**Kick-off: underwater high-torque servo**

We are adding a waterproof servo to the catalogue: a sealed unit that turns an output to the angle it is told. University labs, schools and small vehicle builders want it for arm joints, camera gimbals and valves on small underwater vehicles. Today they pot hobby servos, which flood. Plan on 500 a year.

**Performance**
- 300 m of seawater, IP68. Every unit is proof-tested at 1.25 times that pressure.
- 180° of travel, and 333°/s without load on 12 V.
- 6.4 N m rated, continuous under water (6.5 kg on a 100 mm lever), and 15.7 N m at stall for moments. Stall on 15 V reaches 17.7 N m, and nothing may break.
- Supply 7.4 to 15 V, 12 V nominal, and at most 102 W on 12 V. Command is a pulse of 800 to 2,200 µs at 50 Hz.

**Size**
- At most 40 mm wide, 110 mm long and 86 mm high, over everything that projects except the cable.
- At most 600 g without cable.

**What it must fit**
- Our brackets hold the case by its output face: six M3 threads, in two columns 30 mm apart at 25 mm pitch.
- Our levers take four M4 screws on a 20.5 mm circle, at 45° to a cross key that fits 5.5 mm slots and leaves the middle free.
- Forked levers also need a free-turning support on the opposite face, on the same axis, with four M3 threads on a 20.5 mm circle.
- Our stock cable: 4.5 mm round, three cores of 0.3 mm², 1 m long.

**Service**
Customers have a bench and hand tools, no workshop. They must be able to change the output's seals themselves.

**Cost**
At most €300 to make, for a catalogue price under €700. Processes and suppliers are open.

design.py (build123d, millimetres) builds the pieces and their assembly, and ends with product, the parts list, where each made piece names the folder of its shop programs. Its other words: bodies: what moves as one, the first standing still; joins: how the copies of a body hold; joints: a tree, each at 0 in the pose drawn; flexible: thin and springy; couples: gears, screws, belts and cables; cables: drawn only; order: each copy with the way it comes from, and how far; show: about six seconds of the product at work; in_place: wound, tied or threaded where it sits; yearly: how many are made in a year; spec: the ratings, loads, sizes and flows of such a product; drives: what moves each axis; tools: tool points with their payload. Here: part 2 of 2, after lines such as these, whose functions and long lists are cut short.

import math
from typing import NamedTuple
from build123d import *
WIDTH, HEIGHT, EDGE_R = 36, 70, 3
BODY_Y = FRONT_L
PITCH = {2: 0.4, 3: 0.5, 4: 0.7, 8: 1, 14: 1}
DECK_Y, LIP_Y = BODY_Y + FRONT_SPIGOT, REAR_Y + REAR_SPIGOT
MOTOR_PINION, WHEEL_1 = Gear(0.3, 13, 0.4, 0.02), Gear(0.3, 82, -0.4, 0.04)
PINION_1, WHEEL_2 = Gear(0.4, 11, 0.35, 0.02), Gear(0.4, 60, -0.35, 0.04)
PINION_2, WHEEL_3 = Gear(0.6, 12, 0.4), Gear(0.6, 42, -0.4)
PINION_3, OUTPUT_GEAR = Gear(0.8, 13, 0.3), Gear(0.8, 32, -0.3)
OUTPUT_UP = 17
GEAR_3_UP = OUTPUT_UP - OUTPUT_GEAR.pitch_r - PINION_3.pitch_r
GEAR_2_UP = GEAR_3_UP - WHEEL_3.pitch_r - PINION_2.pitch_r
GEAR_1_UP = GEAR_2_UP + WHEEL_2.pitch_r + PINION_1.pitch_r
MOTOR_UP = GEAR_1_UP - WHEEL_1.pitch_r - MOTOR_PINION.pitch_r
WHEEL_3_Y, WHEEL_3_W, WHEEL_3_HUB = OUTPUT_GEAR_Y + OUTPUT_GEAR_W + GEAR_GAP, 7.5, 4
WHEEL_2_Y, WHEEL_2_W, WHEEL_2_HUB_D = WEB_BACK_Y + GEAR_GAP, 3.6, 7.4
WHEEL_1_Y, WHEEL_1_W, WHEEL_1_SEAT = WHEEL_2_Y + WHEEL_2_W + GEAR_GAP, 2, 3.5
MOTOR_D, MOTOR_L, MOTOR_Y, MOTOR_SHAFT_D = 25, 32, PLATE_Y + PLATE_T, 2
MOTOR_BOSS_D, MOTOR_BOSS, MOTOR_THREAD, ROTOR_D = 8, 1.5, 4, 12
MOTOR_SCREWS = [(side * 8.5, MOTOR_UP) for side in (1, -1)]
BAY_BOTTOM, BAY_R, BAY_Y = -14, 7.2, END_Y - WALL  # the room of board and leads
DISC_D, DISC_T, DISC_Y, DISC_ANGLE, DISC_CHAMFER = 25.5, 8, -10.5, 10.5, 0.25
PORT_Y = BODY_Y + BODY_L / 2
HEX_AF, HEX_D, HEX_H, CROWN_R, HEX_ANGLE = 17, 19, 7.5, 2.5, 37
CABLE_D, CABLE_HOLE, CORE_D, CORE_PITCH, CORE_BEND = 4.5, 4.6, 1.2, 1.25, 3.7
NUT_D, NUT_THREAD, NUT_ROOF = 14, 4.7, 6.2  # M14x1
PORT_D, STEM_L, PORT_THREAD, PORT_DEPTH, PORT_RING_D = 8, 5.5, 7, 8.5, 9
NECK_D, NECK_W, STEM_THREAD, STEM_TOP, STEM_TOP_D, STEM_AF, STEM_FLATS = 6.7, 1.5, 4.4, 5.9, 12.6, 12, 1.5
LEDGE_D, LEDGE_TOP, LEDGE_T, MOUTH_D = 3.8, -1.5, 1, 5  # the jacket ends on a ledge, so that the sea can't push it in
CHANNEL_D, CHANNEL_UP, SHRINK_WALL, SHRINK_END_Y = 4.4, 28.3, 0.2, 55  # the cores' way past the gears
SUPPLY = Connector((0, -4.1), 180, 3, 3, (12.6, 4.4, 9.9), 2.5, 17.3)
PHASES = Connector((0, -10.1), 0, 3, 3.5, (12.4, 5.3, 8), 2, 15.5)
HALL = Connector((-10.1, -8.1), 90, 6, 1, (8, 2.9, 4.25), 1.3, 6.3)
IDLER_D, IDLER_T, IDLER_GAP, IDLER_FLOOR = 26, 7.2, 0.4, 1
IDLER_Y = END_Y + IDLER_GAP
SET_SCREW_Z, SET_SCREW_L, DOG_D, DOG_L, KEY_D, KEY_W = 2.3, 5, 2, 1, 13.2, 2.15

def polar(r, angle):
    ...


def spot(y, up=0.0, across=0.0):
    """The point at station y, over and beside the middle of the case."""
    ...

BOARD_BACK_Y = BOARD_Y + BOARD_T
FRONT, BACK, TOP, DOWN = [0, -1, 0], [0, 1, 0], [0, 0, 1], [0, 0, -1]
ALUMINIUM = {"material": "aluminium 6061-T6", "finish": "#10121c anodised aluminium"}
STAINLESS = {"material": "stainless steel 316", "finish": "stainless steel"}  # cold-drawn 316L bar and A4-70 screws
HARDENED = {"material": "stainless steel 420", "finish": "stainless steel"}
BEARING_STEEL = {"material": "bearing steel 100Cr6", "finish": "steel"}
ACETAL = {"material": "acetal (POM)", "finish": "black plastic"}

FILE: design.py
NBR = {"material": "rubber NBR", "finish": "black rubber"}
MOTOR = "brushless motor 25 x 32 with Hall sensors and winding thermistor, 12 V, 17400 rpm, 6.55 mN m/A, 0.39 ohm, 32 mN m continuous"
SMALL_BEARING, THRUST_BEARING = "ball bearing MR83 3 x 8 x 2.5", "thrust ball bearing F6-12M 6 x 12 x 4.5"
LEVER, LEADS = 100, ("Supply", "Phase", "Hall")
LOOP_Y, LEAD_Y = BAY_Y - CORE_D, MOTOR_Y + MOTOR_L - 2.5  # where the cores turn, and where the motor's leads leave it
HALL_LEAD_X, HALL_BEND = -7.5, 7


def plug_end(connector, pole=None):
    """(station, up, across) at which a lead enters its plug; the middle, if no pole is given."""
    along = 0 if pole is None else (pole - (connector.poles - 1) / 2) * connector.pitch
    x, y = polar(along, connector.turn)
    return BOARD_BACK_Y + connector.top, OUTPUT_UP + connector.at[1] + y, connector.at[0] + x


def supply_core(pole, colour):
    """From the jacket's end through channel and notch, and along the bay's walls, which leaves it the slack to be unplugged."""
    end, up, x = plug_end(SUPPLY, pole)
    across = x * CORE_PITCH / SUPPLY.pitch
    return {"d": CORE_D, "finish": f"{colour} plastic", "through": [
        ["case", spot(PORT_Y, HEIGHT / 2 + LEDGE_TOP, across), DOWN],
        ["case", spot(PORT_Y, CHANNEL_UP + CORE_BEND, across), DOWN],
        ["case", spot(PORT_Y + CORE_BEND, CHANNEL_UP, across), BACK],
        ["case", spot(SHRINK_END_Y, CHANNEL_UP, across), BACK],
        ["case", spot(LOOP_Y - CORE_BEND, CHANNEL_UP, x), BACK],
        ["case", spot(LOOP_Y, CHANNEL_UP - CORE_BEND, x), DOWN],
        ["case", spot(LOOP_Y, up + CORE_BEND, x), DOWN],
        ["case", spot(LOOP_Y - CORE_BEND, up, x), FRONT],
        ["case", spot(end, up, x), FRONT]]}


def on_motor(across):
    return spot(LEAD_Y, MOTOR_UP + math.sqrt((MOTOR_D / 2) ** 2 - across**2), across)


def phase_lead(pole, colour):
    """From the motor to its plug, with one full turn as a service loop."""
    end, up, x = plug_end(PHASES, pole)
    middle, shift = MOTOR_UP + MOTOR_D / 2 + CORE_BEND + CORE_D, 1.2 * CORE_D
    loop = [["case", spot(LEAD_Y - CORE_BEND + back, middle + rise, x - shift * (1 - k / 4)), way]
            for k, way in enumerate((TOP, FRONT, DOWN, BACK, TOP)) for back, rise in [polar(CORE_BEND, 90 * k)]]
    return {"d": CORE_D, "finish": f"{colour} plastic", "through": [
        ["case", on_motor(x - shift), TOP], *loop,
        ["case", spot(LEAD_Y, up - CORE_BEND, x), TOP],
        ["case", spot(LEAD_Y - CORE_BEND, up, x), FRONT],
        ["case", spot(end, up, x), FRONT]]}


def hall_lead():
    """A flat lead of six cores, by its thickness"""
    end, up, x = plug_end(HALL)
    return {"d": 0.8, "finish": "grey plastic", "through": [
        ["case", on_motor(HALL_LEAD_X), TOP],
        ["case", spot(LEAD_Y, up - HALL_BEND, x), TOP],
        ["case", spot(LEAD_Y - HALL_BEND, up, x), FRONT],
        ["case", spot(end, up, x), FRONT]]}


def thread(male, d, start, end):
    return {"male": male, "d": d, "pitch": PITCH[d], "from": start, "to": end}


def plastic(colour, grams):
    return {"material": "PA6", "finish": f"{colour} plastic", "grams": grams}


def rings(name, copy=1):
    return [f"{name} inner-{copy}", f"{name} outer-{copy}"]


def copies(name, count):
    return [f"{name}-{k + 1}" for k in range(count)]


def put(way, travel, *names):
    return {"put": list(names), "from": way, "travel": travel}


def hinge(name, y, up, **more):
    return {"name": name, "type": "hinge", "on": "case", "moves": name, "at": spot(y, up), "axis": FRONT, **more}


product = {
    "name": "Underwater high-torque servo, 300 m",
    "yearly": 500,
    "pieces": {
        "Body": {"folder": "body", **ALUMINIUM, "threads": [
            thread(False, PORT_D, [0, HEIGHT / 2, PORT_Y - BODY_Y], [0, HEIGHT / 2 - PORT_THREAD, PORT_Y - BODY_Y])]},
        "Front cover": {"folder": "front_cover", **ALUMINIUM},
        "Rear cover": {"folder": "rear_cover", **ALUMINIUM},
        "Motor plate": {"folder": "motor_plate", "material": ALUMINIUM["material"], "finish": "aluminium"},
        "Penetrator": {"folder": "penetrator", **ALUMINIUM, "threads": [thread(False, NUT_D, [0, 0, 0], [0, 0, NUT_THREAD])]},
        "Penetrator stem": {"folder": "penetrator_stem", **ALUMINIUM, "threads": [
            thread(True, PORT_D, [0, 0, -NECK_W], [0, 0, -STEM_L]), thread(True, NUT_D, [0, 0, 0], [0, 0, STEM_THREAD])]},
        "Slip washer": {"folder": "slip_washer", **ACETAL},
        "Idler disc": {"folder": "idler_disc", **ALUMINIUM},
        "Idler sleeve": {"folder": "idler_sleeve", **STAINLESS},
        "Idler bush": {"folder": "idler_bush", **ACETAL},
        "Output shaft": {"folder": "output_shaft", **STAINLESS},
        "Output disc": {"folder": "output_disc", **STAINLESS},
        "Disc washer": {"folder": "disc_washer", **STAINLESS},
        "Motor pinion": {"folder": "motor_pinion", **HARDENED},
        "First wheel": {"folder": "wheel_1", **HARDENED},
        "First pinion": {"folder": "pinion_1", **HARDENED},
        "Second wheel": {"folder": "wheel_2", **HARDENED},
        "Second pinion": {"folder": "pinion_2", **HARDENED},
        "Third wheel": {"folder": "wheel_3", **HARDENED},
        "Third pinion": {"folder": "pinion_3", **HARDENED},
        "Output gear": {"folder": "output_gear", **HARDENED},
        "Board": {"folder": "board", "material": "FR4", "finish": "green plastic"},
        "Motor stator": {"bought": MOTOR, "finish": "steel", "grams": 49, "threads": [
            thread(False, 2, [x, 0, 0], [x, 0, MOTOR_THREAD]) for x, _ in MOTOR_SCREWS]},
        "Motor rotor": {"bought": MOTOR, "finish": "steel", "grams": 16},
        "Front bearing inner": {"bought": "BEARING 6900"},
        "Front bearing outer": {"bought": "BEARING 6900"},
        "Rear bearing inner": {"bought": "BEARING 688"},
        "Rear bearing outer": {"bought": "BEARING 688"},
        "Thrust bearing inner": {"bought": THRUST_BEARING, **BEARING_STEEL, "grams": 0.8},
        "Thrust bearing outer": {"bought": THRUST_BEARING, **BEARING_STEEL, "grams": 1.4},
        "Second bearing inner": {"bought": "BEARING 695"},
        "Second bearing outer": {"bought": "BEARING 695"},
        "First bearing inner": {"bought": SMALL_BEARING, **BEARING_STEEL, "grams": 0.15},
        "First bearing outer": {"bought": SMALL_BEARING, **BEARING_STEEL, "grams": 0.4},
        "Gear bush": {"bought": "wrapped plain bearing bush ISO 3547 5 x 7 x 5, steel and bronze with a PTFE lining",
                      "material": "phosphor bronze", "finish": "bronze", "grams": 0.7},
        # Every thread is locked with medium threadlocker, which also keeps the sea from between steel and aluminium
        "Front screw": {"bought": "ISO4762 M3x12", **STAINLESS},
        "Rear screw": {"bought": "ISO4762 M3x35", **STAINLESS},
        "Disc screw": {"bought": "ISO4762 M3x8", **STAINLESS},
        "Motor screw": {"bought": "ISO4762 M2x6", **STAINLESS},
        "Board screw": {"bought": "ISO4762 M2x6", **STAINLESS},
        "Plate screw": {"bought": "ISO10642 M3x8", **STAINLESS},
        "Idler screw": {"bought": "ISO10642 M3x6", **STAINLESS},
        "Set screw": {"bought": "set screw with dog point ISO 4028 M3x5", **STAINLESS, "grams": 0.2, "threads": [
            thread(True, 3, [0, 0, 0], [0, 0, DOG_L - SET_SCREW_L])]},
        "Cover O-ring": {"bought": "O-ring 54 x 1.2, NBR 70", **NBR, "grams": 0.25},
        "Shaft O-ring": {"bought": "ORING 10x1.5", **NBR},  # 80 Shore, with grease between the two
        "Port O-ring": {"bought": "ORING 9x1.5", **NBR},
        "Cable seal": {"bought": "cable gland seal 4.5 x 7.5 x 5, NBR 60", **NBR, "grams": 0.2},
        "Encoder magnet": {"bought": "MAGNET 4x3"},  # magnetised across its diameter
        "Supply socket": {"bought": "keyed socket Molex Micro-Fit 43650-0315, 3 poles, 8.5 A", **plastic("black", 0.8)},
        "Supply plug": {"bought": "keyed plug Molex Micro-Fit 43645-0300, 3 poles, 8.5 A", **plastic("black", 0.8)},
        "Phase socket": {"bought": "keyed socket Amass MR30, upright, 3 poles, 15 A", **plastic("yellow", 1.1)},
        "Phase plug": {"bought": "keyed plug Amass MR30, 3 poles, 15 A", **plastic("yellow", 1.1)},
        "Hall socket": {"bought": "keyed socket JST BM06B-SRSS-TB, 6 poles", **plastic("white", 0.1)},
        "Hall plug": {"bought": "keyed plug JST SHR-06V-S, 6 poles", **plastic("white", 0.1)},
        "Core sleeve": {"bought": "heat-shrink sleeve 3.2 / 1.6, polyolefin", "material": "LDPE", "finish": "black plastic", "grams": 0.1, "flexible": True},
    },
    # The inner rings are slip fits, which friction takes along
    "bodies": {
        "case": ["Body-1"],
        "output": ["Output shaft-1", "Output gear-1", "Output disc-1", "Disc washer-1", "Disc screw-1", "Encoder magnet-1",
                   "Front bearing inner-1", "Rear bearing inner-1", "Thrust bearing inner-1"],
        "third gear": ["Third pinion-1", "Third wheel-1"],
        "second gear": ["Second pinion-1", "Second wheel-1", *copies("Second bearing inner", 2)],
        "first gear": ["First pinion-1", "First wheel-1", *copies("First bearing inner", 2)],
        "rotor": ["Motor rotor-1", "Motor pinion-1"],
        "idler": ["Idler disc-1", "Idler bush-1", "Set screw-1"],
    },
    "joins": [
        ["Output gear-1", "Output shaft-1", "glue"],  # retaining compound; the spline carries the torque
        ["Third wheel-1", "Third pinion-1", "glue"],  # retaining compound; the stub teeth carry the torque
        ["Second wheel-1", "Second pinion-1", "press"],
        ["First wheel-1", "First pinion-1", "press"],
        ["Motor pinion-1", "Motor rotor-1", "glue"],  # retaining compound; the flat carries the torque
        ["Front bearing outer-1", "Front cover-1", "press"],
        ["Rear bearing outer-1", "Body-1", "press"],
        ["Gear bush-1", "Front cover-1", "press"],
        ["Gear bush-2", "Body-1", "press"],
        ["Second bearing outer-1", "Front cover-1", "press"],
        ["Second bearing outer-2", "Body-1", "press"],
        ["First bearing outer-1", "Body-1", "glue"],
        ["First bearing outer-2", "Motor plate-1", "glue"],
        ["Encoder magnet-1", "Output shaft-1", "glue"],
        *[[f"{name} socket-1", "Board-1", "solder"] for name in LEADS],
        *[[f"{name} plug-1", f"{name} socket-1", "press"] for name in LEADS],  # the grip of contacts and lock, pulled by hand
    ],
    "joints": [
        hinge("output", DECK_Y, OUTPUT_UP, range=[-90 - DISC_ANGLE, 90 - DISC_ANGLE]),  # at 1500 us the slots stand square
        hinge("third gear", WHEEL_3_Y, GEAR_3_UP),
        hinge("second gear", WHEEL_2_Y, GEAR_2_UP),
        hinge("first gear", WHEEL_1_Y, GEAR_1_UP),
        hinge("rotor", MOTOR_Y, MOTOR_UP),
        hinge("idler", IDLER_Y, OUTPUT_UP),
    ],
    "couples": [
        {"follows": "third gear", "drive": "output", "ratio": -OUTPUT_GEAR.teeth / PINION_3.teeth, "between": ["Third pinion-1", "Output gear-1"]},
        {"follows": "second gear", "drive": "third gear", "ratio": -WHEEL_3.teeth / PINION_2.teeth, "between": ["Second pinion-1", "Third wheel-1"]},
        {"follows": "first gear", "drive": "second gear", "ratio": -WHEEL_2.teeth / PINION_1.teeth, "between": ["First pinion-1", "Second wheel-1"]},
        {"follows": "rotor", "drive": "first gear", "ratio": -WHEEL_1.teeth / MOTOR_PINION.teeth, "between": ["Motor pinion-1", "First wheel-1"]},
    ],
    # Efficiency 0.83 at a friction of 0.1, and 0.74 at 0.17. Peak: the driver allows 11 A, and 72 mN m x 296 x 0.74 = 15.8 N m.
    # Rated: 26 to 29 mN m at 4 to 4.5 A, at most 8 W in the winding, which then stands 33 K over the sea.
    # Speed, without load: 16450 of the motor's 17400 rpm / 296 = 333 degrees a second
    "drives": [{"joint": "output", "by": ["Motor stator-1", "Motor rotor-1"], "rated": 6.4, "peak": 15.7, "speed": 333, "brake": False}],
    "tools": [{"on": "Output disc-1", "at": spot(DISC_Y, OUTPUT_UP, LEVER), "payload_kg": 6.5}],
    # Rail VIN: 12 V (7.4 to 15), 8.5 A peak, from the vehicle by the red and black cores and plug J1; it feeds the bridge, its drivers and U3.
    # Rail +3V3: 30 mA from regulator U3, for controller U1, encoder U2, shunt amplifier U4 and the motor's Hall sensors.
    # Command: 800 to 2200 us at 50 Hz, 3.3 or 5 V, by the white core and J1 to U1.
    # Motor: three half bridges Q1 to Q6 with gate drivers U5 to U7, by three phase leads and plug J2; U1 limits them to about 11 A, set by a measured stall, and VIN to 8.5 A.
    # Hall sensors and winding thermistor: a flat lead and plug J3, to U1, which turns the current down from 110 C.
    # Encoder U2 and the bridge's thermistor sit on the board.
    # There is no brake or stop line: the vehicle fuses and switches VIN, which cuts the drive.
    "cables": [
        # The first 90 mm of the 1 m TPU cable to the vehicle
        {"d": CABLE_D, "finish": "black rubber", "through": [
            ["case", [0, PORT_Y, HEIGHT + LEDGE_TOP], TOP],
            ["case", [0, PORT_Y, HEIGHT + HEX_H], TOP],
            ["case", [0, PORT_Y + 8, HEIGHT + 28.5], [0, 0.65, 0.76]],
            ["case", [0, PORT_Y + 28, HEIGHT + 44.5], [0, 0.85, 0.53]],
            ["case", [0, PORT_Y + 55, HEIGHT + 56], [0, 0.97, 0.25]]]},
        *[supply_core(pole, colour) for pole, colour in enumerate(("red", "black", "white"))],
        *[phase_lead(pole, colour) for pole, colour in enumerate(("yellow", "green", "blue"))],
        hall_lead(),
    ],
    "order": [
        {"put": ["Body-1"]},
        put(FRONT, 45, *rings("Thrust bearing")),
        put(FRONT, 45, *rings("Rear bearing")),
        put(FRONT, 35, "Gear bush-2"),  # until the shoulder of a stepped mandrel meets the boss
        put(FRONT, 35, *rings("Second bearing", 2)),
        put(BACK, 25, *rings("First bearing", 1)),
        put(FRONT, 40, "Second pinion-1"),
        put(BACK, 25, "Second wheel-1"),  # pressed on against an anvil under the pinion's front end
        {"group": "first gear", "steps": [{"put": ["First pinion-1"]}, put(BACK, 10, "First wheel-1")]},
        put(BACK, 25, "@first gear"),
        {"group": "motor", "steps": [{"put": ["Motor stator-1", "Motor rotor-1"]}, put(FRONT, 10, "Motor pinion-1")]},
        {"group": "motor plate", "steps": [
            {"put": ["Motor plate-1"]},
            put(FRONT, 10, *rings("First bearing", 2)),
            put(BACK, 15, "@motor"),
            put(FRONT, 15, *copies("Motor screw", 2))]},
        put(BACK, 25, "@motor plate"),
        put(BACK, 40, *copies("Plate screw", 2)),
        {"group": "third gear", "steps": [{"put": ["Third pinion-1"]}, put(BACK, 15, "Third wheel-1")]},
        put(FRONT, 35, "@third gear"),
        {"group": "shaft", "steps": [{"put": ["Output shaft-1"]}, put(BACK, 45, "Output gear-1"), put(BACK, 10, "Encoder magnet-1")]},
        put(FRONT, 55, "@shaft"),
        put(FRONT, 25, "Cover O-ring-1"),
        {"group": "front cover", "steps": [
            {"put": ["Front cover-1"]},
            put(FRONT, 10, "Shaft O-ring-1"),
            put(BACK, 15, "Shaft O-ring-2"),
            put(BACK, 15, *rings("Front bearing")),
            put(BACK, 15, "Gear bush-1"),  # until the same mandrel meets the spigot's face
            put(BACK, 15, *rings("Second bearing", 1))]},
        put(FRONT, 25, "@front cover"),
        put(FRONT, 25, *copies("Front screw", 4)),
        put(TOP, 10, "Port O-ring-1"),
        put(TOP, 15, "Penetrator stem-1"),
        # The cable, with nut, washer and seal slid on, is fed through the fitted stem; its contacts are crimped afterwards
        put(TOP, 10, "Cable seal-1"),
        put(TOP, 10, "Slip washer-1"),
        put(TOP, 10, "Penetrator-1"),
        {"put": ["Core sleeve-1"], "in_place": "threaded"},  # pushed over the cores from the aisle
        {"group": "board", "steps": [{"put": ["Board-1"]}, put(BACK, 10, *[f"{name} socket-1" for name in LEADS])]},
        put(BACK, 30, "@board"),
        put(BACK, 30, *copies("Board screw", 2)),
        put(BACK, 25, *[f"{name} plug-1" for name in LEADS]),
        put(BACK, 30, "Cover O-ring-2"),
        put(BACK, 35, "Rear cover-1"),
        put(BACK, 45, *copies("Rear screw", 4)),
        put(BACK, 10, "Idler bush-1"),
        put(BACK, 10, "Idler sleeve-1"),
        put(BACK, 15, "Idler screw-1"),
        put(BACK, 15, "Idler disc-1"),
        put(DOWN, 10, "Set screw-1"),
        put(FRONT, 15, "Output disc-1"),
        put(FRONT, 15, "Disc washer-1"),
        put(FRONT, 20, "Disc screw-1"),
    ],
    "show": [
        {"move": {"output": angle - DISC_ANGLE}, "seconds": seconds}
        for angle, seconds in ((90, 1.2), (-90, 2), (0, 1), (45, 0.9), (DISC_ANGLE, 0.9))],
    "spec": {
        "size": [WIDTH, IDLER_Y + IDLER_T - DISC_Y, HEIGHT + HEX_H],
        "grams": 560,
        "volts": 12, "watts": 102, "ip": 68,
        # Stall on 15 V; the 30 bar of 300 m of sea press from outside, not from within
        "loads": [{"joint": "output", "newton_metres": 17.7}, {"in": "Body-1", "bar": 30}, {"in": "Rear cover-1", "bar": 30}],
    },
}
